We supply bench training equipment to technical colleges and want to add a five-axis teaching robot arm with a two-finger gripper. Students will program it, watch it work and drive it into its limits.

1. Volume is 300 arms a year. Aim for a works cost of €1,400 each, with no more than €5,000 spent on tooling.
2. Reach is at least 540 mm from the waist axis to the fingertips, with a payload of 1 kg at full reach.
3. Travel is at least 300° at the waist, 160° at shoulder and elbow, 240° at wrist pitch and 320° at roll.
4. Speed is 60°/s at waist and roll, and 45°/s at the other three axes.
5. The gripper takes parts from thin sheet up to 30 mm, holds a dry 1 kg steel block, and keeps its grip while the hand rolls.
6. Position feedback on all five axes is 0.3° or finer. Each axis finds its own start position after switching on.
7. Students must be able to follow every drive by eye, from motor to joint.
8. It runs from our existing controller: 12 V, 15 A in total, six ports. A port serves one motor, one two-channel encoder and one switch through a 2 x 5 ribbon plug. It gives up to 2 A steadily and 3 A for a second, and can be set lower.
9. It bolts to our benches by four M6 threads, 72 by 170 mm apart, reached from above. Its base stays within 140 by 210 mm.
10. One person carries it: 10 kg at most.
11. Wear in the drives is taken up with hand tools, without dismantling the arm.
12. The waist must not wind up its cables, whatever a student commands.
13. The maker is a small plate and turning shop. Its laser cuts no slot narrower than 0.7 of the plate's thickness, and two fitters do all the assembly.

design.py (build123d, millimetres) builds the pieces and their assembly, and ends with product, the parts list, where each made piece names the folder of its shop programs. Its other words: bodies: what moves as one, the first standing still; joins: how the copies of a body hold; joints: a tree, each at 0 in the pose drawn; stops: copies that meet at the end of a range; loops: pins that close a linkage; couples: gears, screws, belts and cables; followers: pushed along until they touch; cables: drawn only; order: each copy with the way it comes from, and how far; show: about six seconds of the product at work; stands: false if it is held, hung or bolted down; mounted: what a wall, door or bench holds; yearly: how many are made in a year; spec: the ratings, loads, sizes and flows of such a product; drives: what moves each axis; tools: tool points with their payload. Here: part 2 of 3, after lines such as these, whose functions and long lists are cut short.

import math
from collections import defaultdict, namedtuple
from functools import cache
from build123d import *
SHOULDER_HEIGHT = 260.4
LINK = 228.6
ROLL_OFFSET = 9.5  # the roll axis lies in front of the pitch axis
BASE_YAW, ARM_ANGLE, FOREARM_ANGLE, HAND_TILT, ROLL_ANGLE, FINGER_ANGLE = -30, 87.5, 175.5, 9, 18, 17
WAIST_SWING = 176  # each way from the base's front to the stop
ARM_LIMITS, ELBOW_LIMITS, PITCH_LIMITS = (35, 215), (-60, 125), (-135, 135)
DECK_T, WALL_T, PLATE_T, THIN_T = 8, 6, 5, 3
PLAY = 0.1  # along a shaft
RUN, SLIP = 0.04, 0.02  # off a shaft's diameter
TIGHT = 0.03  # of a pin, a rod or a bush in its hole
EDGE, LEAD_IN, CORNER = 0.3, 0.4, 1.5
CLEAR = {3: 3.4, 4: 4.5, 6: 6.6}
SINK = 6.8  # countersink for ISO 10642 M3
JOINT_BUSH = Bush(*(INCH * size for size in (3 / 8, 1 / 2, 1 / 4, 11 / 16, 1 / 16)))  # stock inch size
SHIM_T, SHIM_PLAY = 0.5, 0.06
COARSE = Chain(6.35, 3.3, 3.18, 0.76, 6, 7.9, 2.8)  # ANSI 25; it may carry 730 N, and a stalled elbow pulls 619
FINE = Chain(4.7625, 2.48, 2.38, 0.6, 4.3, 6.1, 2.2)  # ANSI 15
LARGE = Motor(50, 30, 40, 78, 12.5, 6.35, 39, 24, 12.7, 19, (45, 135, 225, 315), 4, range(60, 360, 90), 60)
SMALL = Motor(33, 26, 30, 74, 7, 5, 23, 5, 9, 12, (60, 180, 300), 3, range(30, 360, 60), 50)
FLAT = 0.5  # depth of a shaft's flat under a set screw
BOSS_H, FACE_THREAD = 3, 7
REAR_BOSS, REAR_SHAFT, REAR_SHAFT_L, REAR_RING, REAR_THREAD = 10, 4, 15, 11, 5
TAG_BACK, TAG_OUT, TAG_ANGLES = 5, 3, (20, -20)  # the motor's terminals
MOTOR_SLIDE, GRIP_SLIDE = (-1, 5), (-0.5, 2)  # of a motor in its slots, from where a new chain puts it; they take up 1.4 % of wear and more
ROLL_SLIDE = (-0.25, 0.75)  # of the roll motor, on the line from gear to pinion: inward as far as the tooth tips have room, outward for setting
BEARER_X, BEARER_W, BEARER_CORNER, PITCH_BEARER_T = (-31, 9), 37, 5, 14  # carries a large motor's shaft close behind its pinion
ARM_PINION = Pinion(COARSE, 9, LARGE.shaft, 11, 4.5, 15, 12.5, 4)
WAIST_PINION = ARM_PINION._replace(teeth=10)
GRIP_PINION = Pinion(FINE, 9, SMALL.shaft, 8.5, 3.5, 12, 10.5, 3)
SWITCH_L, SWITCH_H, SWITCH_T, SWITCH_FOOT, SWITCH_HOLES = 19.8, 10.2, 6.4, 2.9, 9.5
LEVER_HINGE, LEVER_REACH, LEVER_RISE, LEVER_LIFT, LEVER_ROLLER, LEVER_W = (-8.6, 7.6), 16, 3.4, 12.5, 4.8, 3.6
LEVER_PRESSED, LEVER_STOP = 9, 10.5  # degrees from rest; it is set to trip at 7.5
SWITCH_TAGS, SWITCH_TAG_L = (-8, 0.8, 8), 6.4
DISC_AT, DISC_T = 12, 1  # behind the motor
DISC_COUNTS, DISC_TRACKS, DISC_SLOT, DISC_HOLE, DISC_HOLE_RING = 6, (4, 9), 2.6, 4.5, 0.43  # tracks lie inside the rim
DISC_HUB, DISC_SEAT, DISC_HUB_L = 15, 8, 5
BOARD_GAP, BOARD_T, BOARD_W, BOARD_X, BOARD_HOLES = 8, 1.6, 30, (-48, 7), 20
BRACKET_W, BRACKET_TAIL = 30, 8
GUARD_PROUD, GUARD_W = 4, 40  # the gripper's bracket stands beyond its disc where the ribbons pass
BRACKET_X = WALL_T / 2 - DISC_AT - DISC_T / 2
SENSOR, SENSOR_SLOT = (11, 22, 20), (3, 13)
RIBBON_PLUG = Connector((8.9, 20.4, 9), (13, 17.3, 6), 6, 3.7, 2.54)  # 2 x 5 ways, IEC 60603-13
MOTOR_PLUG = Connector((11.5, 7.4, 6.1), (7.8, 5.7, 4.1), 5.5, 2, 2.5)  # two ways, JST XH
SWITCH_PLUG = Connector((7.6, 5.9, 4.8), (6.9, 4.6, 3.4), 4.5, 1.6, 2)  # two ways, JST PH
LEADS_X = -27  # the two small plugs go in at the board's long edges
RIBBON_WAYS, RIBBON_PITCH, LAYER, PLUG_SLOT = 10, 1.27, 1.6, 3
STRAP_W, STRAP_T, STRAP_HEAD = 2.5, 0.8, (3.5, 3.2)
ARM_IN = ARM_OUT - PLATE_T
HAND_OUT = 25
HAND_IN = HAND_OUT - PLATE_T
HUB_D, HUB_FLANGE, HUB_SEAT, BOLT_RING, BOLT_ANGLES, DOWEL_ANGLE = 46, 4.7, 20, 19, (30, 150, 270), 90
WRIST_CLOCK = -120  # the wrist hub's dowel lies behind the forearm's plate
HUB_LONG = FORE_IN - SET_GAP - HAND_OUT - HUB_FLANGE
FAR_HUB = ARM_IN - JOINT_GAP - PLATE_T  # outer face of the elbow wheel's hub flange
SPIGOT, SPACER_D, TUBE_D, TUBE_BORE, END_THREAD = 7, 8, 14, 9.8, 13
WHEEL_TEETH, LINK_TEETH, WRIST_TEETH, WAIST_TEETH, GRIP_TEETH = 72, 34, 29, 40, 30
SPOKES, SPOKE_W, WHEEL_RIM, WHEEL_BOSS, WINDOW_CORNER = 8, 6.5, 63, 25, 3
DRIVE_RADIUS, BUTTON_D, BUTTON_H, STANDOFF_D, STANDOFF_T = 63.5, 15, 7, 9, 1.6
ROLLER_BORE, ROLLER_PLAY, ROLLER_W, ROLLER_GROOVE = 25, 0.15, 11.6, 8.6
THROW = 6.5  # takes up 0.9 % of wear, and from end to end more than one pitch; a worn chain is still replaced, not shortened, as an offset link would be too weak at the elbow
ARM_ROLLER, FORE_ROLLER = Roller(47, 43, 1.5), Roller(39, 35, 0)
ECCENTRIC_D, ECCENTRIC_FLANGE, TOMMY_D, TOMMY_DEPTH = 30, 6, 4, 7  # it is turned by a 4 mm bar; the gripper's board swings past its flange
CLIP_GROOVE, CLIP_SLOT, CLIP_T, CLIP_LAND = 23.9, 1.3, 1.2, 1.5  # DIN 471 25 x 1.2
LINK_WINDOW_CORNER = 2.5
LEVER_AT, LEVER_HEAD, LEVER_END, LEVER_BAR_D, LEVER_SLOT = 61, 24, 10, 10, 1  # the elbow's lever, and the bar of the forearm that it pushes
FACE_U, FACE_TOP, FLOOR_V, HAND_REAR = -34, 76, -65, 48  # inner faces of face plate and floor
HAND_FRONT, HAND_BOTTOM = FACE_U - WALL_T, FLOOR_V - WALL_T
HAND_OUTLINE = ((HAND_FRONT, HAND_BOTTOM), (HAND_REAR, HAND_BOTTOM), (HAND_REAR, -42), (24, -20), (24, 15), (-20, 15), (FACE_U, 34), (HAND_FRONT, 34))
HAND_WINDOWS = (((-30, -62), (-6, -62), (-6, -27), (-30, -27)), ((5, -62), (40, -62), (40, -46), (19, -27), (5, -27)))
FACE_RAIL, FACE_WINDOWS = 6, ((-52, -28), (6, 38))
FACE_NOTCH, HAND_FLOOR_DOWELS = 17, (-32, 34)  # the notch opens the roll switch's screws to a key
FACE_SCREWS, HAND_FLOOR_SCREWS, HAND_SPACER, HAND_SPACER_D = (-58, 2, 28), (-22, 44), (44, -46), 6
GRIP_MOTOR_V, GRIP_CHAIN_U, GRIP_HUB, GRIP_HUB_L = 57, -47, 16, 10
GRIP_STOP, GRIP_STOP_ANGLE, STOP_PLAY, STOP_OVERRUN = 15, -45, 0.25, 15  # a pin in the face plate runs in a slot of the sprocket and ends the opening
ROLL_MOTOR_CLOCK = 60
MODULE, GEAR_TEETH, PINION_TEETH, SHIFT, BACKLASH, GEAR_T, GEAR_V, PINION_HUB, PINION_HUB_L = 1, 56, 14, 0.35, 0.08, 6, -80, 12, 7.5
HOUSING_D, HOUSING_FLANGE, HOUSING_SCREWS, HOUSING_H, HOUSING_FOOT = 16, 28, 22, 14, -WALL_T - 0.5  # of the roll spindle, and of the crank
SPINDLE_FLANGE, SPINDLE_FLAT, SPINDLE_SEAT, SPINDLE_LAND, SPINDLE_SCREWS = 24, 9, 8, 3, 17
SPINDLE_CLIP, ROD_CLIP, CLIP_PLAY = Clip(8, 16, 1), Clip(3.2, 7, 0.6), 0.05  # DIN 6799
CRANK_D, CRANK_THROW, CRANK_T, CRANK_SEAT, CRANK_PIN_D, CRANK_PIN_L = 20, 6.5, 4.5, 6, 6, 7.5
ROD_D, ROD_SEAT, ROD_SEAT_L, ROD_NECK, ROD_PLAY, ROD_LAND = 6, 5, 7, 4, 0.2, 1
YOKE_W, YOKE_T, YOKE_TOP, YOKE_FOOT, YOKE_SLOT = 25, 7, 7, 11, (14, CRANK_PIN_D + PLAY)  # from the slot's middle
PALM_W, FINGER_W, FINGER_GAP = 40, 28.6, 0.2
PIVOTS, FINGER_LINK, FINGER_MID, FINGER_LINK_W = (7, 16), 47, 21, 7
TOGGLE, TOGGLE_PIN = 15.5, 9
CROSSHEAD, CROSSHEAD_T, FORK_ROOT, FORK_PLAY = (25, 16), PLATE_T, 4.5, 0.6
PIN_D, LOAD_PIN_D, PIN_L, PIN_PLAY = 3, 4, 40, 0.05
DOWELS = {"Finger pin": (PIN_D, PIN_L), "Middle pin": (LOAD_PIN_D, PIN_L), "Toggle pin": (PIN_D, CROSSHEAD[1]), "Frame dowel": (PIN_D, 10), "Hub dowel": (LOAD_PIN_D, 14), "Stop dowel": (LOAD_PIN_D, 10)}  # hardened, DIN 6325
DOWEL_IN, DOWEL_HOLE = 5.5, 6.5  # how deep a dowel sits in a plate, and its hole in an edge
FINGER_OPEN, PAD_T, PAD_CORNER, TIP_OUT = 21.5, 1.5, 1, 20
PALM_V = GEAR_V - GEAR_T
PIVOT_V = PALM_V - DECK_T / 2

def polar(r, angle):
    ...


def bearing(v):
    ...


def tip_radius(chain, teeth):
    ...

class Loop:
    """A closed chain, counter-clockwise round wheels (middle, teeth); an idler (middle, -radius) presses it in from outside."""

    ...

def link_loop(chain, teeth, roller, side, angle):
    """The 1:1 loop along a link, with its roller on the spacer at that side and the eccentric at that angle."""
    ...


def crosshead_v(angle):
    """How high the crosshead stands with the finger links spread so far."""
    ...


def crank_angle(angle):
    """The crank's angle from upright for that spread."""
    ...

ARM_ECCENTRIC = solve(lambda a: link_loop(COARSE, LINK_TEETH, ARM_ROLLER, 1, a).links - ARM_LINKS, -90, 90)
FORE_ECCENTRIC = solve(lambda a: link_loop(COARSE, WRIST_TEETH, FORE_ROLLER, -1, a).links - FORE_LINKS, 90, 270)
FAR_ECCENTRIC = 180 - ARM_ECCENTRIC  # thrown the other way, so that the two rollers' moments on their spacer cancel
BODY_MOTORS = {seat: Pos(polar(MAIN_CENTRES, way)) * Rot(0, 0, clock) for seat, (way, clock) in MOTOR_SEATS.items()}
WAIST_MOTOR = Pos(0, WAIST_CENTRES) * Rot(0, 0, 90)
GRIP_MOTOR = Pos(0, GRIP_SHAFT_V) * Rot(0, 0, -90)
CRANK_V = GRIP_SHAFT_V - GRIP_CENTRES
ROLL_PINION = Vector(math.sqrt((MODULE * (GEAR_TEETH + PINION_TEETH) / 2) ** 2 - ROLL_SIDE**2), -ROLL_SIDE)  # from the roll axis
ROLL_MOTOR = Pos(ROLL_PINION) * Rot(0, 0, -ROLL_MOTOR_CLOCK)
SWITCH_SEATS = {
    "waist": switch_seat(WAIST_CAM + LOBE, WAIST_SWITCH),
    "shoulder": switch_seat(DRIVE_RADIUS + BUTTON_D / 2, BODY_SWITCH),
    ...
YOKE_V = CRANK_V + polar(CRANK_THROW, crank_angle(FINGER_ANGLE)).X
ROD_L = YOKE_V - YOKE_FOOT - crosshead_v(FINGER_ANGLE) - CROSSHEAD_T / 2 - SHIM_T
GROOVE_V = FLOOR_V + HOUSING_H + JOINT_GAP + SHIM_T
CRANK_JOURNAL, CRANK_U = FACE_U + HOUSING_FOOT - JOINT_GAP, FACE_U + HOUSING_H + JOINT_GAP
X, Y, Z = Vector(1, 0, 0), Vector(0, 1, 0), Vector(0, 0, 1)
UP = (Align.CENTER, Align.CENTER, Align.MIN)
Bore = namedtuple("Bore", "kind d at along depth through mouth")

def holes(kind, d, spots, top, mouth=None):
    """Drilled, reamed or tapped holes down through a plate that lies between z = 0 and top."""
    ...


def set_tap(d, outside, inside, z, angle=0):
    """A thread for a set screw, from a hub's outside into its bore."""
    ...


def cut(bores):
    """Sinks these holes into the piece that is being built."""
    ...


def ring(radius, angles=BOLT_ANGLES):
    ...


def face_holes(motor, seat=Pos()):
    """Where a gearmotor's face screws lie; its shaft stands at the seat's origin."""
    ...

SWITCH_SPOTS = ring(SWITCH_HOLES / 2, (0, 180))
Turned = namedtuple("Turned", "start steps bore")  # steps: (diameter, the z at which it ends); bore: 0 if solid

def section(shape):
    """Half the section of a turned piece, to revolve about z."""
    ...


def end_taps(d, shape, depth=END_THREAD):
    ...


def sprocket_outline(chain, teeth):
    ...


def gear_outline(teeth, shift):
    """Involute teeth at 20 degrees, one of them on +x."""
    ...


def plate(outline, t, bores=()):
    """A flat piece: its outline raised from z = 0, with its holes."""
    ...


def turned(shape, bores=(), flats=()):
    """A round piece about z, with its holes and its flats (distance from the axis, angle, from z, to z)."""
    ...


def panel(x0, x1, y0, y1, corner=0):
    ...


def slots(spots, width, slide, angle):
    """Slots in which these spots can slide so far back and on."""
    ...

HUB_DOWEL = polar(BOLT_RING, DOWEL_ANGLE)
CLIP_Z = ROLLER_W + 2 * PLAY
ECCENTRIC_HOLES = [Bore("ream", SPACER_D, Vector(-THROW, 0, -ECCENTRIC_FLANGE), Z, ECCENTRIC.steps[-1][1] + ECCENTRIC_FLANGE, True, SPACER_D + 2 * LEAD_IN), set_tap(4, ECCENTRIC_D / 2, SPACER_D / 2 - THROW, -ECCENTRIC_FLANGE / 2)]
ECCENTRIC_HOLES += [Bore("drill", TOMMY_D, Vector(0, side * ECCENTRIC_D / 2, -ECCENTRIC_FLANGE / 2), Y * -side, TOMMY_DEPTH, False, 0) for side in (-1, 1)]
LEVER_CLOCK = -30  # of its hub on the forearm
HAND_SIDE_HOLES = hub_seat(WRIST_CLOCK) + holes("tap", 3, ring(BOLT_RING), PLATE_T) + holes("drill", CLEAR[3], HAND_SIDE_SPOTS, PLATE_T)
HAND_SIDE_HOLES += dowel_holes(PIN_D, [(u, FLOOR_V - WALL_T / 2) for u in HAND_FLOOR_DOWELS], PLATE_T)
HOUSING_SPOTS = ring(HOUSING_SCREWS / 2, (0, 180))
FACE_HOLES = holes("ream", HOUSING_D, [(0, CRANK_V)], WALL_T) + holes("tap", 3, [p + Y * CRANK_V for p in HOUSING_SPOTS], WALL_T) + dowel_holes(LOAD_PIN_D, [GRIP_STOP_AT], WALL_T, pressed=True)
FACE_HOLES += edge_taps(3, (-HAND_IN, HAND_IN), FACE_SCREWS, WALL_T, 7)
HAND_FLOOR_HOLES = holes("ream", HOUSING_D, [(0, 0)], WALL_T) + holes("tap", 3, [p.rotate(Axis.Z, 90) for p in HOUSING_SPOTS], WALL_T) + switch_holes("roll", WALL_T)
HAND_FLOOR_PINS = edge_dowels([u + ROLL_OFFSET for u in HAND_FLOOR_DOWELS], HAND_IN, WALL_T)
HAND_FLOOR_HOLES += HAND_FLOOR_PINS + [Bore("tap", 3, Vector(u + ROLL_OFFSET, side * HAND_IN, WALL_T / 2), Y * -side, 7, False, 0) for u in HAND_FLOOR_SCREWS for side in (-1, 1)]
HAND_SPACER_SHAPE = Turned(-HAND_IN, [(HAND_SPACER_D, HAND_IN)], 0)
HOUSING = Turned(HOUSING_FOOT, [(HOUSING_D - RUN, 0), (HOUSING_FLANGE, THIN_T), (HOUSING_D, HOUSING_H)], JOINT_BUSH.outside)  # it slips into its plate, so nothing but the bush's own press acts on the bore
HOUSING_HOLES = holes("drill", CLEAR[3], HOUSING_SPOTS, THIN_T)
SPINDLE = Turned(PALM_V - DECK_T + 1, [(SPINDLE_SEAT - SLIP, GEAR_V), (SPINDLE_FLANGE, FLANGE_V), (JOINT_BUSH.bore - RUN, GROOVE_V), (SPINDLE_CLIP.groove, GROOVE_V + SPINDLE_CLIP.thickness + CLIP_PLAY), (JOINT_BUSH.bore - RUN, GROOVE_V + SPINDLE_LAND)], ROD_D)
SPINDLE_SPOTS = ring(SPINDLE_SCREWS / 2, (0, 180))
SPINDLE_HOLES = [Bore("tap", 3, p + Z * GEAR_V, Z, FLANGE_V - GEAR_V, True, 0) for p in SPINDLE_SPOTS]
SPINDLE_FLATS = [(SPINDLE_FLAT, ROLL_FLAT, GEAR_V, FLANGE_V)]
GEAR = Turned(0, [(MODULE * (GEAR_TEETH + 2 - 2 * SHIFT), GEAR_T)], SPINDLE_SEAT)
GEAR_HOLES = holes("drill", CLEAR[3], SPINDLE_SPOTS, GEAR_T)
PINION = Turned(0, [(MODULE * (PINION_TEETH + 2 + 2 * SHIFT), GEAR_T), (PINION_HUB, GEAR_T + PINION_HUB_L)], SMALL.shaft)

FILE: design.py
PINION_HOLES = [set_tap(3, PINION_HUB / 2, SMALL.shaft / 2, GEAR_T + PINION_HUB_L / 2)]
GRIP_TEETH_Z = CRANK_JOURNAL - GRIP_CHAIN_U - FINE.tooth / 2
GRIP_SPROCKET = Turned(0, [(GRIP_HUB, GRIP_TEETH_Z), (2 * tip_radius(FINE, GRIP_TEETH), GRIP_TEETH_Z + FINE.tooth), (GRIP_HUB, GRIP_TEETH_Z + FINE.tooth + GRIP_HUB_L)], CRANK_SEAT)
GRIP_SPROCKET_HOLES = [set_tap(4, GRIP_HUB / 2, CRANK_SEAT / 2, GRIP_SPROCKET.steps[-1][1] - GRIP_HUB_L / 2, 180)]
CRANK_SHAFT = Turned(CRANK_JOURNAL - GRIP_SPROCKET.steps[-1][1], [(CRANK_SEAT - SLIP, CRANK_JOURNAL), (JOINT_BUSH.bore - RUN, CRANK_U), (CRANK_D, CRANK_U + CRANK_T + CRANK_PIN_L)], 0)
CRANK_FLATS = [(CRANK_SEAT / 2 - FLAT, 180, CRANK_SHAFT.start, CRANK_SHAFT.start + GRIP_HUB_L)]
NECK_L = SHIM_T + CROSSHEAD_T + ROD_PLAY
ROD_GROOVE = -NECK_L - ROD_CLIP.thickness - CLIP_PLAY
ROD = Turned(ROD_GROOVE - ROD_LAND, [(ROD_NECK - RUN, ROD_GROOVE), (ROD_CLIP.groove, -NECK_L), (ROD_NECK - RUN, 0), (ROD_D - RUN, ROD_L), (ROD_SEAT + TIGHT, ROD_L + ROD_SEAT_L)], 0)
YOKE_HOLES = [Bore("ream", ROD_SEAT, Vector(0, -YOKE_FOOT, YOKE_T / 2), Y, YOKE_FOOT - YOKE_SLOT[1] / 2 + 0.5, True, ROD_SEAT + EDGE)]


def hand_side_outline():
    with BuildSketch() as outline:
        Polygon(*HAND_OUTLINE, align=None)
        for corners in HAND_WINDOWS:
            Polygon(*corners, align=None, mode=Mode.SUBTRACT)
        fillet(outline.vertices(), LINK_WINDOW_CORNER)
    return outline.sketch


def make_hand_side():
    return plate(hand_side_outline(), PLATE_T, HAND_SIDE_HOLES)


def face_outline():
    with BuildSketch() as outline:
        add(panel(-HAND_IN, HAND_IN, FLOOR_V, FACE_TOP))
        fillet(outline.vertices().group_by(Axis.Y)[-1], WINDOW_CORNER)
        for low, high in FACE_WINDOWS:
            add(panel(FACE_RAIL - HAND_IN, HAND_IN - FACE_RAIL, low, high, WINDOW_CORNER), mode=Mode.SUBTRACT)
        add(panel(-FACE_NOTCH / 2, FACE_NOTCH / 2, FLOOR_V, FACE_WINDOWS[0][0]), mode=Mode.SUBTRACT)
        add(slots([GRIP_MOTOR.position], SMALL.boss + 0.3, GRIP_SLIDE, 90), mode=Mode.SUBTRACT)
        add(slots(face_holes(SMALL, GRIP_MOTOR), 0.7 * WALL_T, GRIP_SLIDE, 90), mode=Mode.SUBTRACT)  # as narrow as the laser cuts
    return outline.sketch


def make_face_plate():
    return plate(face_outline(), WALL_T, FACE_HOLES)


def hand_floor_outline():
    with BuildSketch() as outline:
        add(panel(HAND_FRONT + ROLL_OFFSET, HAND_REAR + ROLL_OFFSET, -HAND_IN, HAND_IN))
        add(slots([ROLL_PINION], SMALL.boss + 0.3, ROLL_SLIDE, bearing(ROLL_PINION)), mode=Mode.SUBTRACT)
        add(slots(face_holes(SMALL, ROLL_MOTOR), 0.7 * WALL_T, ROLL_SLIDE, bearing(ROLL_PINION)), mode=Mode.SUBTRACT)
    return outline.sketch


def make_hand_floor():
    return plate(hand_floor_outline(), WALL_T, HAND_FLOOR_HOLES)


def make_hand_spacer():
    return turned(HAND_SPACER_SHAPE, end_taps(3, HAND_SPACER_SHAPE, 7))


def make_spindle_housing():
    return turned(HOUSING, HOUSING_HOLES)


def make_roll_spindle():
    return turned(SPINDLE, SPINDLE_HOLES, SPINDLE_FLATS)


def toothed(shape, bores, outline, low, high):
    """A turned blank with teeth cut between low and high."""
    with BuildPart() as piece:
        revolve(section(shape), Axis.Z)
        cut(bores)
        with BuildSketch(Plane.XY.offset(low)):
            Circle(max(d for d, _ in shape.steps))
            add(outline, mode=Mode.SUBTRACT)
        extrude(amount=high - low, mode=Mode.SUBTRACT)
    return piece.part


def make_roll_gear():
    return toothed(GEAR, GEAR_HOLES, gear_outline(GEAR_TEETH, -SHIFT), 0, GEAR_T)


def make_roll_pinion():
    return toothed(PINION, PINION_HOLES, gear_outline(PINION_TEETH, SHIFT), 0, GEAR_T)


def stop_arc():
    """The middle line of the sprocket's slot: one end meets the pin with the jaws wide, the other lies beyond shut."""
    at = lambda spread: GRIP_STOP_ANGLE + 270 - crank_angle(spread)
    return Edge.make_circle(GRIP_STOP, start_angle=at(0) - STOP_OVERRUN, end_angle=at(FINGER_OPEN) - math.degrees(STOP_PLAY / GRIP_STOP))


def stop_slot():
    with BuildSketch() as slot:
        SlotArc(stop_arc(), LOAD_PIN_D + 2 * STOP_PLAY)
    return slot.sketch


def make_gripper_sprocket():
    with BuildPart() as piece:
        add(toothed(GRIP_SPROCKET, GRIP_SPROCKET_HOLES, sprocket_outline(FINE, GRIP_TEETH), GRIP_TEETH_Z, GRIP_TEETH_Z + FINE.tooth))
        extrude(stop_slot(), amount=GRIP_TEETH_Z + FINE.tooth, dir=Z, mode=Mode.SUBTRACT)
    return piece.part


def make_crank_shaft():
    """Journal, web and crank pin in one piece."""
    with BuildPart() as shaft:
        add(turned(CRANK_SHAFT, flats=CRANK_FLATS))
        with BuildSketch(Plane.XY.offset(CRANK_U + CRANK_T)):
            Circle(CRANK_D)
            with Locations((CRANK_THROW, 0)):
                Circle(CRANK_PIN_D / 2, mode=Mode.SUBTRACT)
        extrude(amount=CRANK_PIN_L, mode=Mode.SUBTRACT)
        chamfer(shaft.edges().group_by(Axis.Z)[-1], EDGE)
    return shaft.part


def make_push_rod():
    return turned(ROD)


def yoke_slot():
    with BuildSketch() as slot:
        SlotCenterToCenter(*YOKE_SLOT)
    return slot.sketch


def yoke_outline():
    return panel(-YOKE_W / 2, YOKE_W / 2, -YOKE_FOOT, YOKE_TOP)


def make_yoke():
    with BuildPart() as yoke:
        extrude(yoke_outline(), amount=YOKE_T)
        extrude(yoke_slot(), amount=YOKE_T, mode=Mode.SUBTRACT)
        cut(YOKE_HOLES)
    return yoke.part


# ================================================================ fingers; blocks lie with t along x and w along y
def pin_holes(d, ws, width, z):
    return [Bore("ream", d, Vector(-width / 2, w, z), X, width, True, d + 2 * EDGE) for w in ws]


PALM_HOLES = holes("ream", SPINDLE_SEAT, [(0, 0)], DECK_T) + [Bore("drill", CLEAR[3], p, Z, DECK_T, True, SINK) for p in SPINDLE_SPOTS]
PALM_HOLES += pin_holes(PIN_D + PIN_PLAY, [side * w for side in (-1, 1) for w in PIVOTS], FINGER_W, DECK_T / 2)
TIP_HOLES = pin_holes(PIN_D + PIN_PLAY, PIVOTS, FINGER_W, 0)
CROSSHEAD_HOLES = holes("ream", ROD_NECK, [(0, 0)], CROSSHEAD_T, ROD_NECK + 2 * EDGE) + pin_holes(PIN_D - TIGHT, (-TOGGLE_PIN, TOGGLE_PIN), CROSSHEAD[1], CROSSHEAD_T / 2)
INNER_LINK_HOLES = holes("ream", PIN_D - TIGHT, [(0, 0), (FINGER_LINK, 0)], THIN_T, PIN_D + 2 * EDGE)
OUTER_LINK_HOLES = INNER_LINK_HOLES + holes("ream", LOAD_PIN_D - TIGHT, [(FINGER_MID, 0)], THIN_T, LOAD_PIN_D + 2 * EDGE)
TOGGLE_HOLES = [bore for x, d in ((0, PIN_D), (TOGGLE, LOAD_PIN_D)) for bore in holes("ream", d + PIN_PLAY, [(x, 0)], PLATE_T, d + 2 * EDGE)]


def make_palm():
    with BuildPart() as palm:
        Box(FINGER_W, PALM_W, DECK_T, align=UP)
        cut(PALM_HOLES)
    return palm.part


def tip_outline():
    return panel(-FINGER_W / 2, FINGER_W / 2, PAD_T, TIP_OUT)


def make_finger_tip():
    with BuildPart() as tip:
        extrude(tip_outline(), amount=DECK_T / 2, both=True)
        cut(TIP_HOLES)
    return tip.part


def pad_outline():
    return panel(-FINGER_W / 2, FINGER_W / 2, -DECK_T / 2, DECK_T / 2, PAD_CORNER)


def make_finger_pad():
    return plate(pad_outline(), PAD_T)


def bar_outline(length, width):
    with BuildSketch() as outline:
        with Locations((length / 2, 0)):
            SlotCenterToCenter(length, width)
    return outline.sketch


def make_inner_finger_link():
    return plate(bar_outline(FINGER_LINK, FINGER_LINK_W), THIN_T, INNER_LINK_HOLES)


def make_outer_finger_link():
    return plate(bar_outline(FINGER_LINK, FINGER_LINK_W), THIN_T, OUTER_LINK_HOLES)


def make_toggle():
    return plate(bar_outline(TOGGLE, FINGER_LINK_W), PLATE_T, TOGGLE_HOLES)


def crosshead_outline():
    with BuildSketch() as outline:
        RectangleRounded(CROSSHEAD[1], CROSSHEAD[0], CORNER)
        with PolarLocations(FORK_ROOT, 2, 90):
            Rectangle(CROSSHEAD[0], PLATE_T + FORK_PLAY, align=(Align.MIN, Align.CENTER), mode=Mode.SUBTRACT)
    return outline.sketch


def make_crosshead():
    return plate(crosshead_outline(), CROSSHEAD_T, CROSSHEAD_HOLES)


# ================================================================ encoders
DISC_HUB_SHAPE = Turned(-DISC_HUB_L, [(DISC_HUB, 0), (DISC_SEAT, REAR_SHAFT_L - DISC_AT)], REAR_SHAFT)
DISC_HUB_HOLES = [set_tap(3, DISC_HUB / 2, REAR_SHAFT / 2, -DISC_HUB_L / 2)]
BOARD_SPOTS = [(BRACKET_X, side * BOARD_HOLES / 2) for side in (-1, 1)]
SOCKETS = {  # each with its mouth at the board's edge, and its x inward
    "Ribbon": (RIBBON_PLUG, Pos(BOARD_X[0], 0)),
    "Motor": (MOTOR_PLUG, Pos(LEADS_X, BOARD_W / 2) * Rot(0, 0, -90)),
    "Switch": (SWITCH_PLUG, Pos(LEADS_X, -BOARD_W / 2) * Rot(0, 0, 90)),
}


def board_height(motor):
    return motor.disc / 2 + BOARD_GAP


def bracket_outline(motor):
    return panel(-BRACKET_TAIL, board_height(motor), -BRACKET_W / 2, BRACKET_W / 2, CORNER)


def bracket_holes(motor):
    top = [Bore("tap", 3, Vector(board_height(motor), y, WALL_T / 2), -X, 6, False, 0) for _, y in BOARD_SPOTS]
    return holes("ream", REAR_BOSS, [(0, 0)], WALL_T) + holes("drill", CLEAR[3], ring(REAR_RING, (90, 270)), WALL_T) + top


def make_large_bracket():
    return plate(bracket_outline(LARGE), WALL_T, bracket_holes(LARGE))


def make_small_bracket():
    return plate(bracket_outline(SMALL), WALL_T, bracket_holes(SMALL))


def guard_outline():
    reach = SMALL.disc / 2 + GUARD_PROUD
    with BuildSketch() as outline:
        Circle(reach)
        add(panel(-GUARD_W / 2, GUARD_W / 2, -reach - 1, -BRACKET_W / 4), mode=Mode.INTERSECT)
        fillet([v for v in outline.vertices() if abs(v.X) > 1], CORNER)
        add(bracket_outline(SMALL))
    return outline.sketch


def make_guard_bracket():
    return plate(guard_outline(), WALL_T, bracket_holes(SMALL))


def disc_outline(motor):
    """Two rings of slots, a quarter of a period apart."""
    period = 360 / DISC_COUNTS
    with BuildSketch() as outline:
        Circle(motor.disc / 2)
        Circle(DISC_SEAT / 2 + PLAY / 2, mode=Mode.SUBTRACT)
        with PolarLocations(round(DISC_HOLE_RING * motor.disc / 2), DISC_COUNTS):
            Circle(DISC_HOLE / 2, mode=Mode.SUBTRACT)
        for k, inset in enumerate(DISC_TRACKS):
            radius = motor.disc / 2 - inset
            ends = math.degrees(DISC_SLOT / 2 / radius)
            with PolarLocations(0, DISC_COUNTS, k * period / 4):
                SlotArc(Edge.make_circle(radius, start_angle=ends, end_angle=period / 2 - ends), DISC_SLOT, mode=Mode.SUBTRACT)
    return outline.sketch


def make_large_disc():
    return plate(disc_outline(LARGE), DISC_T)


def make_small_disc():
    return plate(disc_outline(SMALL), DISC_T)


def make_disc_hub():
    return turned(DISC_HUB_SHAPE, DISC_HUB_HOLES)


def make_encoder_board():
    return plate(panel(*BOARD_X, -BOARD_W / 2, BOARD_W / 2), BOARD_T, holes("drill", 3.2, BOARD_SPOTS, BOARD_T))


def make_hand_board():
    """The same outline; it carries a resettable fuse for its small motor."""
    return make_encoder_board()


# ================================================================ bought parts
HEADS = {("ISO4762", 3): (5.5, 3, 2.5), ("ISO4762", 4): (7, 4, 3), ("ISO7380", 3): (5.7, 1.65, 2), ("ISO7380", 4): (7.6, 2.2, 2.5), ("flanged", 2): (5, 1.6, 1.3),
         ("ISO4017", 3): (5.5, 2, 5.5), ("ISO4017", 4): (7, 2.8, 7), ("ISO10642", 3): (6.72, 0, 2), ("ISO4026", 3): (3, 0, 1.5), ("ISO4026", 4): (4, 0, 2), ("ISO4026", 5): (5, 0, 2.5)}  # diameter, height, key
Screw = namedtuple("Screw", "standard d length")
# Set screws, motor screws, the end screws of shafts and spacers, and the screws of all that turns go in with medium threadlocker.
# Motor screws lie under chains and gears: a flat spanner reaches their hexagon heads from the side.
SCREWS = {
    "Base screw": Screw("ISO4762", 4, 12), "Block screw": Screw("ISO4762", 4, 30), "Frame screw": Screw("ISO7380", 4, 12),
    "Hand screw": Screw("ISO7380", 3, 10), "Board screw": Screw("ISO7380", 3, 6), "Hub screw": Screw("ISO7380", 3, 8), "Sprocket screw": Screw("ISO4762", 3, 14),
    "Large motor screw": Screw("ISO4017", 4, 16), "Pitch motor screw": Screw("ISO4017", 4, 25), "Small motor screw": Screw("ISO4017", 3, 10),
    "Button screw": Screw("ISO10642", 3, 12), "Wheel screw": Screw("ISO10642", 3, 14), "Idler screw": Screw("ISO10642", 3, 16), "Palm screw": Screw("ISO10642", 3, 20),
    "Switch screw": Screw("flanged", 2, 14), "Set screw M3": Screw("ISO4026", 3, 4), "Set screw M4": Screw("ISO4026", 4, 5), "Set screw M5": Screw("ISO4026", 5, 5),
}
WASHER, SMALL_WASHER = (4.3, 9, 0.8), (3.2, 7, 0.5)


def make_screw(name):
    standard, d, length = SCREWS[name]
    head, height, key = HEADS[standard, d]
    r, end = d / 2, 0.12 * d
    crown = {"ISO4762": [(r, 0), (head / 2, 0), (head / 2, 0.9 * height), (0.45 * head, height)], "ISO10642": [(r, r - head / 2), (head / 2, 0)], "ISO4026": [(r, 0)],
             "ISO4017": [(r, 0), (head / 2, 0), (0.6 * head, 0.06 * head), (0.6 * head, height - 0.06 * head), (head / 2, height)]}
    dome = [(r, 0), (head / 2, 0), (head / 2, 0.15 * height), (0.45 * head, 0.4 * height), (0.34 * head, 0.78 * height), (0.22 * head, height)]
    with BuildPart() as screw:
        with BuildSketch(Plane.XZ):
            Polygon((0, -length), (r - end, -length), (r, end - length), *crown.get(standard, dome), (0, height), align=None)
        revolve(axis=Axis.Z)
        with BuildSketch(Plane.XY.offset(height)):
            RegularPolygon(key / 2, 6, major_radius=False)
        if standard == "ISO4017":
            extrude(amount=-height - length, mode=Mode.INTERSECT)
        else:
            extrude(amount=-0.55 * key, mode=Mode.SUBTRACT)
    return screw.part


def make_ring(bore, outside, thickness):
    with BuildPart() as washer:
        Cylinder(outside / 2, thickness, align=UP)
        Cylinder(bore / 2, thickness, align=UP, mode=Mode.SUBTRACT)
    return washer.part


def make_shim(bore, outside):
    return make_ring(bore + SHIM_PLAY, outside, SHIM_T)


def make_bush(bush):
    """The flange seats on z = 0; the body is sold oversize, and is pressed in on a sizing mandrel that leaves the bore as drawn."""
    return turned(Turned(bush.collar - bush.length, [(bush.outside + TIGHT, 0), (bush.flange, bush.collar)], bush.bore))


def make_dowel(d, length):
    return turned(Turned(0, [(d, length)], 0))


def make_e_clip(size):
    with BuildPart() as clip:
        with BuildSketch():
            Circle(size.outside / 2)
            Circle(size.groove / 2, mode=Mode.SUBTRACT)
            Rectangle(size.outside, 0.82 * size.groove, align=(Align.MIN, Align.CENTER), mode=Mode.SUBTRACT)
        extrude(amount=size.thickness)
    return clip.part


def make_circlip():
    inner, lug, gap = CLIP_GROOVE / 2, 4.4, 3.6
    with BuildPart() as clip:
        with BuildSketch():
            with Locations((0, 0.5)):
                Circle(inner + lug / 2)
            with Locations((0, -inner)):
                Rectangle(gap + 2 * lug, 2 * lug)
            Circle(inner + lug, mode=Mode.INTERSECT)
            Circle(inner, mode=Mode.SUBTRACT)
            Rectangle(gap, 2 * inner, align=(Align.CENTER, Align.MAX), mode=Mode.SUBTRACT)
            with Locations(ring(inner + lug / 2, (254, 286))):
                Circle(1, mode=Mode.SUBTRACT)
        extrude(amount=CLIP_T)
    return clip.part


@cache
def chain_link(chain, inner):
    """Two waisted plates; an inner link joins them by its bushes, an outer one by its pins."""
    low = chain.inner / 2 + (0 if inner else chain.plate + 0.04)
    end, r = chain.pitch / 2, 0.47 * chain.height if inner else 0.43 * chain.height
    waist = polar(r, 115) + X * end
    with BuildPart() as link:
        with BuildSketch(Plane.XY.offset(low), Plane.XY.offset(-low - chain.plate)):
            with BuildLine():
                for side in (-1, 1):
                    ThreePointArc((side * waist.X, waist.Y), (side * (end + r), 0), (side * waist.X, -waist.Y))
                    TangentArc((-waist.X, side * waist.Y), (waist.X, side * waist.Y), tangent=polar(1, side * -25))
            make_face()
        extrude(amount=chain.plate)
        with Locations((-end, 0), (end, 0)):
            if inner:
                Cylinder(chain.roller / 2, chain.inner)
                Cylinder(0.4 * chain.roller, chain.width, mode=Mode.SUBTRACT)
            else:
                Cylinder(0.34 * chain.roller, chain.width)
    return link.part.solid()


def make_chain(loop):
    pins = [loop.pin(s) for s in range(round(loop.links))]
    links = [chain_link(loop.chain, k % 2 == 0).moved(Pos((p + q) / 2) * Rot(0, 0, bearing(q - p))) for k, (p, q) in enumerate(zip(pins, pins[1:] + pins[:1]))]
    return Part(Compound(links).wrapped)


def pinion_set(pinion):
    return set_tap(pinion.screw, pinion.hub / 2, pinion.bore / 2, (pinion.neck_l + pinion.length) / 2)


def make_pinion(pinion):
    """Teeth about z = 0, the hub above them."""
    with BuildPart() as piece:
        extrude(sprocket_outline(pinion.chain, pinion.teeth), amount=pinion.chain.tooth / 2, both=True)
        Cylinder(pinion.neck / 2, pinion.neck_l, align=UP)
        with Locations((0, 0, pinion.neck_l)):
            Cylinder(pinion.hub / 2, pinion.length - pinion.neck_l, align=UP)
        Cylinder(pinion.bore / 2, 3 * pinion.length, mode=Mode.SUBTRACT)
        cut([pinion_set(pinion)])
    return piece.part


def motor_taps(motor):
    rear = [p - X * motor.offset - Z * motor.length for p in ring(REAR_RING, motor.rear_holes)]
    return [Bore("drill", motor.screw, p, -Z, FACE_THREAD, False, 0) for p in face_holes(motor)] + [Bore("drill", 3, p, Z, REAR_THREAD, False, 0) for p in rear]


def armature_span(motor):
    return -motor.length + REAR_THREAD + 3, -motor.box_l - 3


def make_motor_case(motor):
    """Its face lies on z = 0 with the output shaft at the origin; gearhead and can lie behind it, off centre."""
    low, high = armature_span(motor)
    with BuildPart() as case:
        with BuildSketch(Plane.XZ.shift_origin((-motor.offset, 0, 0))):
            box, can, step, rear = motor.box / 2, motor.can / 2, -motor.box_l, -motor.length
            Polygon((0, 0), (box, 0), (box, -FACE_THREAD), (box - 0.5, -FACE_THREAD), (box - 0.5, step + 2), (box - 2.5, step), (can - 0.5, step), (can - 0.5, step - 1), (can, step - 1),
                    (can, rear + 1), (can - 1, rear), (REAR_BOSS / 2 - SLIP, rear), (REAR_BOSS / 2 - SLIP, rear - BOSS_H), (REAR_SHAFT / 2 + RUN, rear - BOSS_H), (REAR_SHAFT / 2 + RUN, low - PLAY),
                    (0.6 * can + 0.5, low - PLAY), (0.6 * can + 0.5, high + PLAY), (REAR_SHAFT / 2 + RUN, high + PLAY), (REAR_SHAFT / 2 + RUN, -FACE_THREAD - 1), (0, -FACE_THREAD - 1), align=None)
        revolve(axis=Axis((-motor.offset, 0, 0), Z))
        Cylinder(motor.boss / 2 - SLIP, BOSS_H, align=UP)
        with Locations((0, 0, -FACE_THREAD - 2)):
            Cylinder(motor.shaft / 2 + RUN, motor.shaft_l, align=UP, mode=Mode.SUBTRACT)
        with Locations((0, 0, -FACE_THREAD - 7)):
            Cylinder(motor.offset - REAR_SHAFT / 2 + 0.5, 5, align=UP, mode=Mode.SUBTRACT)  # room of the output gear
        with Locations([Pos(p - X * motor.offset + Z * (rear + TAG_BACK)) * Rot(0, 0, bearing(p)) for p in ring(can, TAG_ANGLES)]):
            Box(2 * TAG_OUT, 2.8, 0.6)
        cut(motor_taps(motor))
    return case.part


def make_motor_output(motor):
    gear = -FACE_THREAD - 2 - PLAY
    shape = Turned(gear - 4.8, [(2 * motor.offset - REAR_SHAFT - 0.4, gear), (motor.shaft - SLIP, motor.shaft_l)], 0)
    return turned(shape, flats=[(motor.shaft / 2 - FLAT, 0, motor.flat_from, motor.shaft_l)])


def make_motor_armature(motor):
    low, high = armature_span(motor)
    return turned(Turned(-motor.length - REAR_SHAFT_L, [(REAR_SHAFT - SLIP, low), (0.6 * motor.can, high), (REAR_SHAFT - SLIP, -FACE_THREAD - 2)], 0))


def make_switch_case():
    top = SWITCH_H - SWITCH_FOOT
    with BuildPart() as case:
        extrude(panel(-SWITCH_L / 2, SWITCH_L / 2, -SWITCH_FOOT, top), amount=SWITCH_T)
        chamfer(case.edges().filter_by(Axis.Z), LEAD_IN)
        cut(holes("drill", 2.35, SWITCH_SPOTS, SWITCH_T))
        with Locations((*LEVER_HINGE, SWITCH_T / 2)):
            Cylinder(0.65, LEVER_W + 0.2, mode=Mode.SUBTRACT)
        with Locations([(x, -SWITCH_FOOT - SWITCH_TAG_L / 2, SWITCH_T / 2) for x in SWITCH_TAGS]):
            Box(0.5, SWITCH_TAG_L, SWITCH_T / 2)
    return case.part


def make_switch_lever():
    with BuildPart() as lever:
        with Locations(Pos(*LEVER_HINGE, SWITCH_T / 2) * Rot(0, 0, LEVER_LIFT)):
            Cylinder(0.6, LEVER_W)
            Box(LEVER_REACH, 0.3, LEVER_W, align=(Align.MIN, Align.CENTER, Align.CENTER))
            with Locations([(LEVER_REACH, LEVER_RISE / 2 + 0.3, side * (LEVER_W - 0.3) / 2) for side in (-1, 1)]):
                Box(2, LEVER_RISE + 0.9, 0.3)
            with Locations((LEVER_REACH, LEVER_RISE, 0)):
                Cylinder(LEVER_ROLLER / 2, LEVER_W - 0.6)
    return lever.part


def make_opto_sensor():
    with BuildPart() as sensor:
        Box(*SENSOR, align=UP)
        with Locations((0, 0, SENSOR[2] - SENSOR_SLOT[1])):
            Box(SENSOR_SLOT[0], SENSOR[1], SENSOR_SLOT[1], align=UP, mode=Mode.SUBTRACT)
    return sensor.part


def make_header(size):
    """A shrouded header that lies on the board, its mouth on x = 0 and its keyway on top."""
    inward = (Align.MIN, Align.CENTER, Align.CENTER)
    with BuildPart() as header:
        with Locations((0, 0, size.header[2] / 2)):
            Box(*size.header, align=inward)
            Box(size.depth, size.plug[1] - TIGHT, size.plug[2] - TIGHT, align=inward, mode=Mode.SUBTRACT)
        with Locations((0, 0, size.header[2])):
            Box(size.depth, size.key + 0.4, size.header[2] - size.plug[2] + 1, align=inward, mode=Mode.SUBTRACT)
    return header.part


def make_plug(size):
    """Its nose lies on x = 0 and points to +x; the key is on top."""
    back = (Align.MAX, Align.CENTER, Align.MIN)
    with BuildPart() as plug:
        Box(*size.plug, align=back)
        Box(size.depth, size.key, size.plug[2] + (size.header[2] - size.plug[2]) / 3, align=back)
    return plug.part


STRAPS = {  # what it goes round, how many ribbons and pairs of leads it holds, and its slant
    "Cable tie": (SPACER_D, 3, 45), "Lever bar tie": (LEVER_BAR_D, 3, 45), "Hand tie": (HAND_SPACER_D, 1, 45),
    "Large motor tie": (LARGE.box - 1, 1, 0), "Small motor tie": (SMALL.box - 1, 1, 0),
}


def make_cable_tie(d, layers, slant):
    """Drawn closed round a bar along z, with the ribbons on its +y side: slantwise where they cross the bar, square where they run along it."""
    r, top, half = d / 2, d / 2 + layers * LAYER, RIBBON_WAYS * RIBBON_PITCH / 2 + (STRAP_W / 2 + 1 if slant else EDGE)
    with BuildSketch() as bundle:
        Circle(r)
        corners = [Vector(half, r)] * (slant > 0) + [Vector(half, top)]
        side = [polar(r, bearing(corners[0]) - math.degrees(math.acos(r / corners[0].length))), *corners]
        Polygon(*side, *[(-p.X, p.Y) for p in reversed(side)], align=None)
    with BuildPart() as tie:
        with BuildSketch():
            offset(bundle.sketch, STRAP_T)
            with Locations((0, -r - STRAP_HEAD[1] / 2)):
                Rectangle(*STRAP_HEAD)
            add(bundle.sketch, mode=Mode.SUBTRACT)
        extrude(amount=half + top, both=True)
        with Locations(Rot(0, -slant, 0)):
            Box(4 * (half + top), 4 * (half + top), STRAP_W, mode=Mode.INTERSECT)
    return tie.part


# ================================================================ where each copy lies, on which body, and in which order it goes in
places, bodies, joins, joints, stops, couples, followers, loops, order = defaultdict(list), {"base": []}, [], [], [], [], [], [], []
FLIP, OVER = Rot(180, 0, 0), Rot(0, 180, 0)  # turned over about x, and about y


def lift(z):
    return Pos(0, 0, z)


def spin(angle):
    return Rot(0, 0, angle)


def point(frame, *p):
    return list((frame * Pos(*p)).position) if p else list(frame.position)


def direction(frame, way):
    return list((frame * Pos(way)).position - frame.position)


class Stage:
    """A sub-assembly that is built aside; its copies belong to one body unless another is named."""

    def __init__(self, name, body):
        self.name, self.body, self.steps = name, body, []

    def copy(self, piece, place, body=None):
        places[piece].append(place)
        name = f"{piece}-{len(places[piece])}"
        bodies.setdefault(body or self.body, []).append(name)
        return name

    def step(self, names, frame, way, travel):
        self.steps.append({"put": names, "from": direction(frame, way), "travel": travel} if self.steps else {"put": names})

    def put(self, piece, *spots, way=Z, travel=30, body=None, join=None):
        """Copies that come in along their own axis 'way'; join: the copy that holds them, and how."""
        names = [self.copy(piece, place, body) for place in spots]
        self.step(names, spots[0], way, travel)
        joins.extend([name, *join] for name in names if join)
        return names[0] if len(names) == 1 else names

    def screws(self, piece, frame, spots, body=None):
        self.put(piece, *[frame * Pos(*tuple(p)[:2]) for p in spots], travel=SCREWS[piece].length + 5, body=body)

    def set_screw(self, frame, tap, tip, body=None):
        """A set screw in that thread, with its point so far from the mouth."""
        piece = f"Set screw M{tap.d}"
        self.put(piece, frame * Location(Plane(tap.at + tap.along * (tip - SCREWS[piece].length), z_dir=-tap.along)), travel=tip + 2, body=body)

    def bush(self, piece, place, seat, body=None):
        self.put(piece, place, travel=15, body=body, join=(seat, "press"))

    def shim(self, face):
        self.put("Joint shim", face, travel=110)

    def end_shim(self, face, body=None):
        """It sits on a shaft's spigot, and the end screw clamps it against the shoulder."""
        self.put("End shim", face * lift(-SHIM_T), travel=10, body=body)

    def edge_dowels(self, frame, bores, seat):
        for b in bores:
            self.put("Frame dowel", frame * Location(Plane(b.at + b.along * DOWEL_IN, z_dir=-b.along)), travel=10, join=(seat, "press"))

    def end_screw(self, face):
        """A screw with its washer, as at the end of a joint's shaft."""
        self.put("Washer", face, travel=10)
        self.screws("Frame screw", face * lift(WASHER[2]), [(0, 0)])

    def chain(self, piece, place, body=None):
        self.steps.append({"put": [name := self.copy(piece, place, body)], "in_place": "wound"})
        return name

    def add(self, stage, frame=Pos(), way=Z, travel=60, path=None):
        order.append({"group": stage.name, "steps": stage.steps})
        if path:
            self.steps.append({"put": [f"@{stage.name}"], "path": [direction(frame, move) for move in path]})
        else:
            self.step([f"@{stage.name}"], frame, way, travel)


def hinge(name, on, frame, limits=None, moves=None, way=Z):
    joints.append({"name": name, "type": "hinge", "on": on, "moves": moves or name, "at": point(frame), "axis": direction(frame, way), **({"range": list(limits)} if limits else {})})

def belt(follows, drive, between, chain):
    couples.append({"follows": follows, "drive": drive, "between": between, "belt": chain})


BASE = spin(BASE_YAW)
SIDE = lift(SHOULDER_HEIGHT) * Rot(90, 0, 0)  # x to the rear, y up, z toward the near side
ELBOW_BEND = FOREARM_ANGLE - ARM_ANGLE
PITCH_BEND = HAND_TILT + 270 - FOREARM_ANGLE
ARM = SIDE * spin(ARM_ANGLE)
FORE = ARM * Pos(LINK, 0) * spin(ELBOW_BEND)
HAND = FORE * Pos(LINK, 0) * spin(PITCH_BEND + 90)
FACE = HAND * Pos(FACE_U, 0) * Rot(0, -90, 0)
ROLL_AXIS = HAND * Pos(-ROLL_OFFSET, 0) * Rot(-90, 0, 0)
SPINDLE_FRAME = ROLL_AXIS * spin(-ROLL_ANGLE)
CRANK_FRAME = HAND * Pos(0, CRANK_V) * Rot(0, 90, 0) * spin(90 - crank_angle(FINGER_ANGLE))

WAIST_RANGE, GRIP_RANGE = [90 + BASE_YAW + side * WAIST_SWING for side in (-1, 1)], [crank_angle(a) - crank_angle(FINGER_ANGLE) for a in (FINGER_OPEN, 0.1)]
hinge("waist", "base", Pos(), WAIST_RANGE, "body")
hinge("shoulder", "body", ARM, [a - ARM_ANGLE for a in ARM_LIMITS], "upper arm")
hinge("elbow", "upper arm", FORE, [a - ELBOW_BEND for a in ELBOW_LIMITS], "forearm")
hinge("pitch", "forearm", HAND, [a - PITCH_BEND for a in PITCH_LIMITS], "hand")
hinge("roll", "hand", ROLL_AXIS * lift(FLOOR_V), (-180, 180), "palm")
hinge("gripper", "hand", CRANK_FRAME * lift(FACE_U), GRIP_RANGE, "crank", -Z)
# The two free wheels turn on the shoulder shaft and the idler on the elbow shaft; each is hinged here on the link that its chain runs along
hinge("elbow wheel", "upper arm", ARM * lift(-FAR_HUB))
hinge("pitch idler", "forearm", FORE * lift(HAND_OUT))
hinge("pitch wheel", "upper arm", ARM * lift(HAND_OUT))


# ---- Each chain is laid on the sprocket that its link fixes; the sprockets before it follow.
def main_loop(seat, angle):
    return Loop(COARSE, [((0, 0), WHEEL_TEETH), (BODY_MOTORS[seat].position, ARM_PINION.teeth)]).seated(0, angle)


PITCH_CAM_CLOCK, ELBOW_WHEEL_CLOCK = 85, -65
FORE_LOOP = link_loop(COARSE, WRIST_TEETH, FORE_ROLLER, -1, FORE_ECCENTRIC).seated(2, PITCH_BEND + 90 + WRIST_CLOCK)
IDLER_ANGLE = FORE_LOOP.gap(0, PITCH_CAM_CLOCK)
NEAR_LOOP = link_loop(COARSE, LINK_TEETH, ARM_ROLLER, 1, ARM_ECCENTRIC).seated(1, ELBOW_BEND + IDLER_ANGLE)
FAR_LOOP = link_loop(COARSE, LINK_TEETH, ARM_ROLLER, 1, FAR_ECCENTRIC).seated(1, ELBOW_BEND + LEVER_CLOCK)
PITCH_WHEEL_ANGLE, ELBOW_WHEEL_ANGLE = NEAR_LOOP.gap(0), FAR_LOOP.gap(0, ELBOW_WHEEL_CLOCK)
CHAINS = {
    "Waist chain": Loop(COARSE, [((0, 0), WAIST_TEETH), (WAIST_MOTOR.position, WAIST_PINION.teeth)]).seated(0, -BASE_YAW),
    "Shoulder chain": main_loop("upper", ARM_ANGLE),
    "Elbow motor chain": main_loop("lower", ARM_ANGLE + ELBOW_WHEEL_ANGLE),
    "Pitch motor chain": main_loop("lower", ARM_ANGLE + PITCH_WHEEL_ANGLE),
    "Elbow arm chain": FAR_LOOP, "Pitch arm chain": NEAR_LOOP, "Forearm chain": FORE_LOOP,
    "Gripper chain": Loop(FINE, [((0, CRANK_V), GRIP_TEETH), (GRIP_MOTOR.position, GRIP_PINION.teeth)]).seated(0, 90 + crank_angle(FINGER_ANGLE)),
}
HUB_FACE = HAND_OUT + HUB_FLANGE
SHOULDER_PLANE, ELBOW_PLANE, PITCH_PLANE = ARM_IN - STANDOFF_T - PLATE_T + COARSE.tooth / 2, -FAR_HUB - COARSE.tooth / 2, HUB_FACE + COARSE.tooth / 2
NEAR_PLANE, FAR_PLANE, FORE_PLANE = HAND_IN + COARSE.tooth / 2, -PITCH_PLANE, PITCH_PLANE

# ---- Motors, with their encoders, and home switches
GEARBOX = {"Arm": 65.5, "Roll": 165, "Gripper": 96}
motors, boards, headers, switches = {}, {}, {}, {}


def plug_seat(frame, name):
    """Where that plug sits in its header, on the board that lies in this frame."""
    size, mouth = SOCKETS[name]
    return frame * mouth * Pos(size.depth, 0, BOARD_T + (size.header[2] - size.plug[2]) / 2)


def plug_in(stage, axis, name):
    body, frame = boards[axis]
    stage.put(f"{name} plug", plug_seat(frame, name), way=-X, travel=SOCKETS[name][0].depth + 4, body=body, join=(headers[axis][name], "press"))


def gearmotor(axis, kind, on, face, shaft, board_angle):
    """A gearmotor with bracket, disc and board; 'shaft' turns its output to suit the pinion."""
    motor, stage = LARGE if kind == "Arm" else SMALL, Stage(f"{axis} motor", on)
    size, rear = "Large" if motor is LARGE else "Small", face * Pos(-motor.offset, 0, -motor.length) * FLIP * spin(board_angle)
    unit = [stage.copy(f"{kind} motor case", face), stage.copy(f"{kind} motor output", face * spin(shaft), f"{axis} pinion"), stage.copy(f"{kind} motor armature", face * Pos(-motor.offset, 0), f"{axis} armature")]
    stage.step(unit, face, Z, 0)
    hinge(f"{axis} pinion", on, face)
    hinge(f"{axis} armature", on, face * Pos(-motor.offset, 0))
    couples.append({"follows": f"{axis} armature", "drive": f"{axis} pinion", "ratio": GEARBOX[kind], "between": [unit[2], unit[1]], "unit": True})
    stage.put("Guard bracket" if axis == "gripper" else f"{size} bracket", rear, travel=20)
    stage.screws("Hand screw", rear * lift(WALL_T), ring(REAR_RING, (90, 270)))
    disc, seat = Stage(f"{axis} disc", f"{axis} armature"), rear * lift(DISC_AT) * spin(180)
    hub = disc.put("Disc hub", seat)
    disc.put(f"{size} disc", seat, travel=10, join=(hub, "glue"))
    stage.add(disc, rear, travel=15)
    stage.set_screw(seat, DISC_HUB_HOLES[0], (DISC_HUB - REAR_SHAFT + SLIP) / 2, disc.body)
    card, frame = Stage(f"{axis} board", on), rear * Pos(board_height(motor) + BOARD_T, 0, DISC_AT + DISC_T / 2) * Rot(0, -90, 0)
    board = card.put("Encoder board" if motor is LARGE else "Hand board", frame)
    card.put("Opto sensor", frame * lift(BOARD_T), travel=10, join=(board, "solder"))
    headers[axis] = {name: card.put(f"{name} header", frame * mouth * lift(BOARD_T), travel=10, join=(board, "solder")) for name, (_, mouth) in SOCKETS.items()}
    stage.add(card, frame, -Z, 30)
    stage.screws("Board screw", frame * FLIP, BOARD_SPOTS)
    motors[axis], boards[axis] = (unit[0], unit[2], motor, face), (on, frame)
    plug_in(stage, axis, "Motor")
    plug_in(stage, axis, "Ribbon")
    return stage


def mount_motor(stage, axis, kind, face, shaft, board_angle):
    """A large motor's screws also clamp its bearer, which the shaft centres and which slides with it."""
    motor = LARGE if kind == "Arm" else SMALL
    stage.add(gearmotor(axis, kind, stage.body, face, shaft, board_angle), face, -Z, motor.shaft_l + 5)
    seat, screw = face * lift(WALL_T), "Small motor screw"
    if motor is LARGE:
        piece, thickness, screw = ("Pitch bearer", PITCH_BEARER_T, "Pitch motor screw") if axis == "pitch" else ("Motor bearer", PLATE_T, "Large motor screw")
        bearer = Stage(f"{axis} bearer", stage.body)
        bearer.bush("Motor bush", seat * lift(thickness), bearer.put(piece, seat))
        stage.add(bearer, seat, travel=motor.shaft_l)
        seat *= lift(thickness)
    else:
        stage.put("Small washer", *[seat * Pos(p) for p in face_holes(motor)], travel=10)
        seat *= lift(SMALL_WASHER[2])
    stage.screws(screw, seat, face_holes(motor))


def mount_pinion(stage, axis, piece, pinion, place):
    name = stage.put(piece, place, body=f"{axis} pinion")
    stage.set_screw(place, pinion_set(pinion), (pinion.hub - pinion.bore) / 2 + FLAT, f"{axis} pinion")
    return name


def home_switch(stage, axis, face, wall, side=-1):
    """A roller switch under that face (over it, if side is 1); it is slid until it trips, and clamped by two screws from behind the wall."""
    place = face * lift(min(side, 0) * SWITCH_T) * SWITCH_SEATS[axis]
    outward = place if side > 0 else place * lift(SWITCH_T) * FLIP
    unit = [stage.copy("Switch case", place), stage.copy("Switch lever", place, f"{axis} switch")]
    stage.step(unit, outward, Z, 15)
    stage.put("Nut plate", outward * lift(SWITCH_T), travel=10)
    stage.screws("Switch screw", outward * lift(-wall) * FLIP, SWITCH_SPOTS)
    hinge(f"{axis} switch", stage.body, place * Pos(*LEVER_HINGE, SWITCH_T / 2), (0, LEVER_STOP), way=-Z)
    switches[axis] = (unit[1], stage.body, place)


def trips(axis, cam):
    followers.append({"joint": f"{axis} switch", "between": [switches[axis][0], cam], "toward": -1})


def joint_hub(name, body, frame, bushes=2, dowel=True):
    """The hand's two hubs have one short bush each, which leaves them free to line up on their shaft."""
    stage = Stage(name, body)
    hub = stage.put("Joint hub", frame)
    for end in (lift(HUB_FLANGE + HUB_LONG), lift(-PLATE_T) * FLIP)[:bushes]:
        stage.bush("Joint bush", frame * end, hub)
    if dowel:
        stage.put("Hub dowel", frame * Pos(HUB_DOWEL) * lift((HUB_FLANGE - DOWELS["Hub dowel"][1]) / 2), travel=15, join=(hub, "press"))
    return stage


def mount_housing(stage, frame):
    housing = stage.put("Spindle housing", frame, travel=15)
    stage.screws("Hub screw", frame * lift(THIN_T), HOUSING_SPOTS)
    stage.bush("Joint bush", frame * lift(HOUSING_H), housing)
    stage.bush("Joint bush", frame * lift(HOUSING_FOOT) * FLIP, housing)


def mount_button(stage, face, angle):
    """The cam on a wheel that trips a home switch of the body."""
    spot = polar(DRIVE_RADIUS, angle)
    button = stage.put("Cam button", face * Pos(spot), travel=10)
    stage.screws("Button screw", face * lift(BUTTON_H), [spot])
    return button


def tensioner(name, on, piece, roller, spacer, angle, plane, way):
    """A roller on its eccentric; 'way' is 1 if the circlip lies toward the near side."""
    stage, middle = Stage(name, on), PLAY + ROLLER_W - roller.wall - ROLLER_GROOVE / 2
    frame = spacer * spin(angle) * Pos(THROW, 0, plane) * (Pos() if way > 0 else FLIP) * lift(-middle)
    stage.put("Eccentric", frame)
    stage.put(piece, frame * lift(PLAY), travel=20, body=name)
    stage.put("Circlip", frame * lift(CLIP_Z), travel=10)
    hinge(name, on, frame * lift(middle))
    return stage, frame


def mount_tensioner(stage, frame, *spec):
    unit, place = tensioner(*spec)
    stage.add(unit, frame, travel=100)
    stage.set_screw(place, ECCENTRIC_HOLES[1], ECCENTRIC_D / 2 + THROW - (SPACER_D - RUN) / 2)


# ---- Fingers, on the roll spindle
fingers = Stage("fingers", "palm")
spindle = fingers.put("Roll spindle", SPINDLE_FRAME)
roll_gear = fingers.put("Roll gear", SPINDLE_FRAME * lift(PALM_V), way=-Z, travel=20)
fingers.put("Palm", SPINDLE_FRAME * lift(PALM_V - DECK_T), way=-Z, travel=15)
fingers.screws("Palm screw", SPINDLE_FRAME * lift(PALM_V - DECK_T) * FLIP, SPINDLE_SPOTS)
CROSSHEAD_V, SWING = crosshead_v(FINGER_ANGLE), polar(1, FINGER_ANGLE - 90)
FINGER_FRAMES = {side: SPINDLE_FRAME * spin(angle) * Location(Plane.YZ) for side, angle in (("far", 0), ("near", 180))}
LINK_FACE = FINGER_W / 2 + FINGER_GAP
spider = Stage("crosshead", "crosshead")
crosshead = spider.put("Crosshead", SPINDLE_FRAME * lift(CROSSHEAD_V - CROSSHEAD_T / 2))
joints.append({"name": "push rod", "type": "slide", "on": "hand", "moves": "push rod", "at": point(SPINDLE_FRAME * lift(FLOOR_V)), "axis": direction(SPINDLE_FRAME, Z),
               "range": [crosshead_v(spread) - CROSSHEAD_V for spread in (0, FINGER_OPEN)]})  # from the pads shut to the crank's stop
hinge("crosshead", "push rod", SPINDLE_FRAME * lift(CROSSHEAD_V))
ladders = []
for side, frame in FINGER_FRAMES.items():
    first = 1 if side == "far" else -1  # the links toward +t go on first
    for which, w in zip(("inner", "outer"), PIVOTS):
        body, root = f"{side} {which} link", frame * Pos(w, PIVOT_V) * spin(FINGER_ANGLE - 90)
        ladder, piece = Stage(body, body), f"{which.capitalize()} finger link"
        link = ladder.put(piece, root * lift(first * (LINK_FACE + THIN_T / 2) - THIN_T / 2))
        pins = ladder.put("Finger pin", *[root * Pos(s, 0, -PIN_L / 2) for s in (0, FINGER_LINK)], way=Z * -first, travel=10, join=(link, "press"))
        if which == "outer":
            pins = [*pins, ladder.put("Middle pin", root * Pos(FINGER_MID, 0, -PIN_L / 2), way=Z * -first, travel=10, join=(link, "press"))]
        fingers.add(ladder, SPINDLE_FRAME, X, 45)
        ladders.append((piece, root * lift(-first * (LINK_FACE + THIN_T / 2) - THIN_T / 2), Z * -first, body, pins))
        hinge(body, "palm", root)
    mid, pin = Vector(PIVOTS[1], PIVOT_V) + SWING * FINGER_MID, Vector(TOGGLE_PIN, CROSSHEAD_V)
    spider.put("Toggle", frame * Pos(pin) * spin(bearing(mid - pin)) * lift(-PLATE_T / 2), way=X, travel=15, body=f"{side} toggle")
    spider.put("Toggle pin", frame * Pos(pin) * lift(-CROSSHEAD[1] / 2), travel=20, join=(crosshead, "press"))
    tip, block = Stage(f"{side} tip", f"{side} tip"), frame * Pos(Vector(0, PIVOT_V) + SWING * FINGER_LINK) * Location(Plane.YZ).inverse()
    tip.put("Finger pad", block * Rot(-90, 0, 0), way=-Z, travel=10, join=(tip.put("Finger tip", block), "glue"))
    fingers.add(tip, SPINDLE_FRAME, -X, 45)
    hinge(f"{side} tip", f"{side} outer link", frame * Pos(Vector(PIVOTS[1], PIVOT_V) + SWING * FINGER_LINK))
    hinge(f"{side} toggle", "crosshead", frame * Pos(pin))
    loops.append({"between": [f"{side} toggle", f"{side} outer link"], "at": point(frame, mid), "axis": direction(frame, Z)})
    loops.append({"between": [f"{side} tip", f"{side} inner link"], "at": point(frame, Vector(PIVOTS[0], PIVOT_V) + SWING * FINGER_LINK), "axis": direction(frame, Z)})
spider.put("Rod shim", SPINDLE_FRAME * lift(CROSSHEAD_V + CROSSHEAD_T / 2), travel=15)
fingers.add(spider, SPINDLE_FRAME, -X, 45)
for piece, place, way, body, pins in ladders:
    link = fingers.put(piece, place, way=way, travel=10, body=body)
    joins.extend([link, pin, "press"] for pin in pins)

# ---- Hand
hand = Stage("hand", "hand")
hand_floor = hand.put("Hand floor", ROLL_AXIS * lift(HAND_BOTTOM))
hand.edge_dowels(ROLL_AXIS * lift(HAND_BOTTOM), HAND_FLOOR_PINS, hand_floor)
mount_housing(hand, ROLL_AXIS * lift(FLOOR_V) * spin(90))
home_switch(hand, "roll", ROLL_AXIS * lift(HAND_BOTTOM), WALL_T)
trips("roll", spindle)
ROLL_RATIO = GEAR_TEETH / PINION_TEETH
ROLL_MESH = bearing(ROLL_PINION) + 180 + 180 / PINION_TEETH + ROLL_RATIO * (bearing(ROLL_PINION) + ROLL_ANGLE)
mount_motor(hand, "roll", "Roll", ROLL_AXIS * lift(FLOOR_V) * ROLL_MOTOR * FLIP, -ROLL_MOTOR_CLOCK - ROLL_MESH, ROLL_MOTOR_CLOCK)
place = ROLL_AXIS * Pos(ROLL_PINION) * lift(PALM_V) * spin(ROLL_MESH)
roll_pinion = hand.put("Roll pinion", place, way=-Z, travel=25, body="roll pinion")
hand.set_screw(place, PINION_HOLES[0], (PINION_HUB - SMALL.shaft) / 2 + FLAT, "roll pinion")
couples.append({"follows": "roll pinion", "drive": "roll", "ratio": ROLL_RATIO, "between": [roll_pinion, roll_gear]})
hand.add(fingers, ROLL_AXIS, -Z, 70)
hand.put("Joint shim", ROLL_AXIS * lift(GROOVE_V - SHIM_T), travel=15, body="palm")
hand.put("Spindle clip", ROLL_AXIS * lift(GROOVE_V) * spin(90), way=-X, travel=20, body="palm")
pusher, place = Stage("push rod", "push rod"), SPINDLE_FRAME * lift(CROSSHEAD_V + CROSSHEAD_T / 2 + SHIM_T)
pusher.put("Yoke", HAND * Pos(YOKE_T / 2 - ROLL_OFFSET, YOKE_V) * Rot(0, -90, 0), way=Y, travel=15, join=(pusher.put("Push rod", place), "press"))
hand.add(pusher, ROLL_AXIS, travel=100)
hand.put("Rod clip", place * lift(ROD_GROOVE + CLIP_PLAY), way=-X, travel=25, body="push rod")
face = Stage("face plate", "hand")
face_plate = face.put("Face plate", FACE)
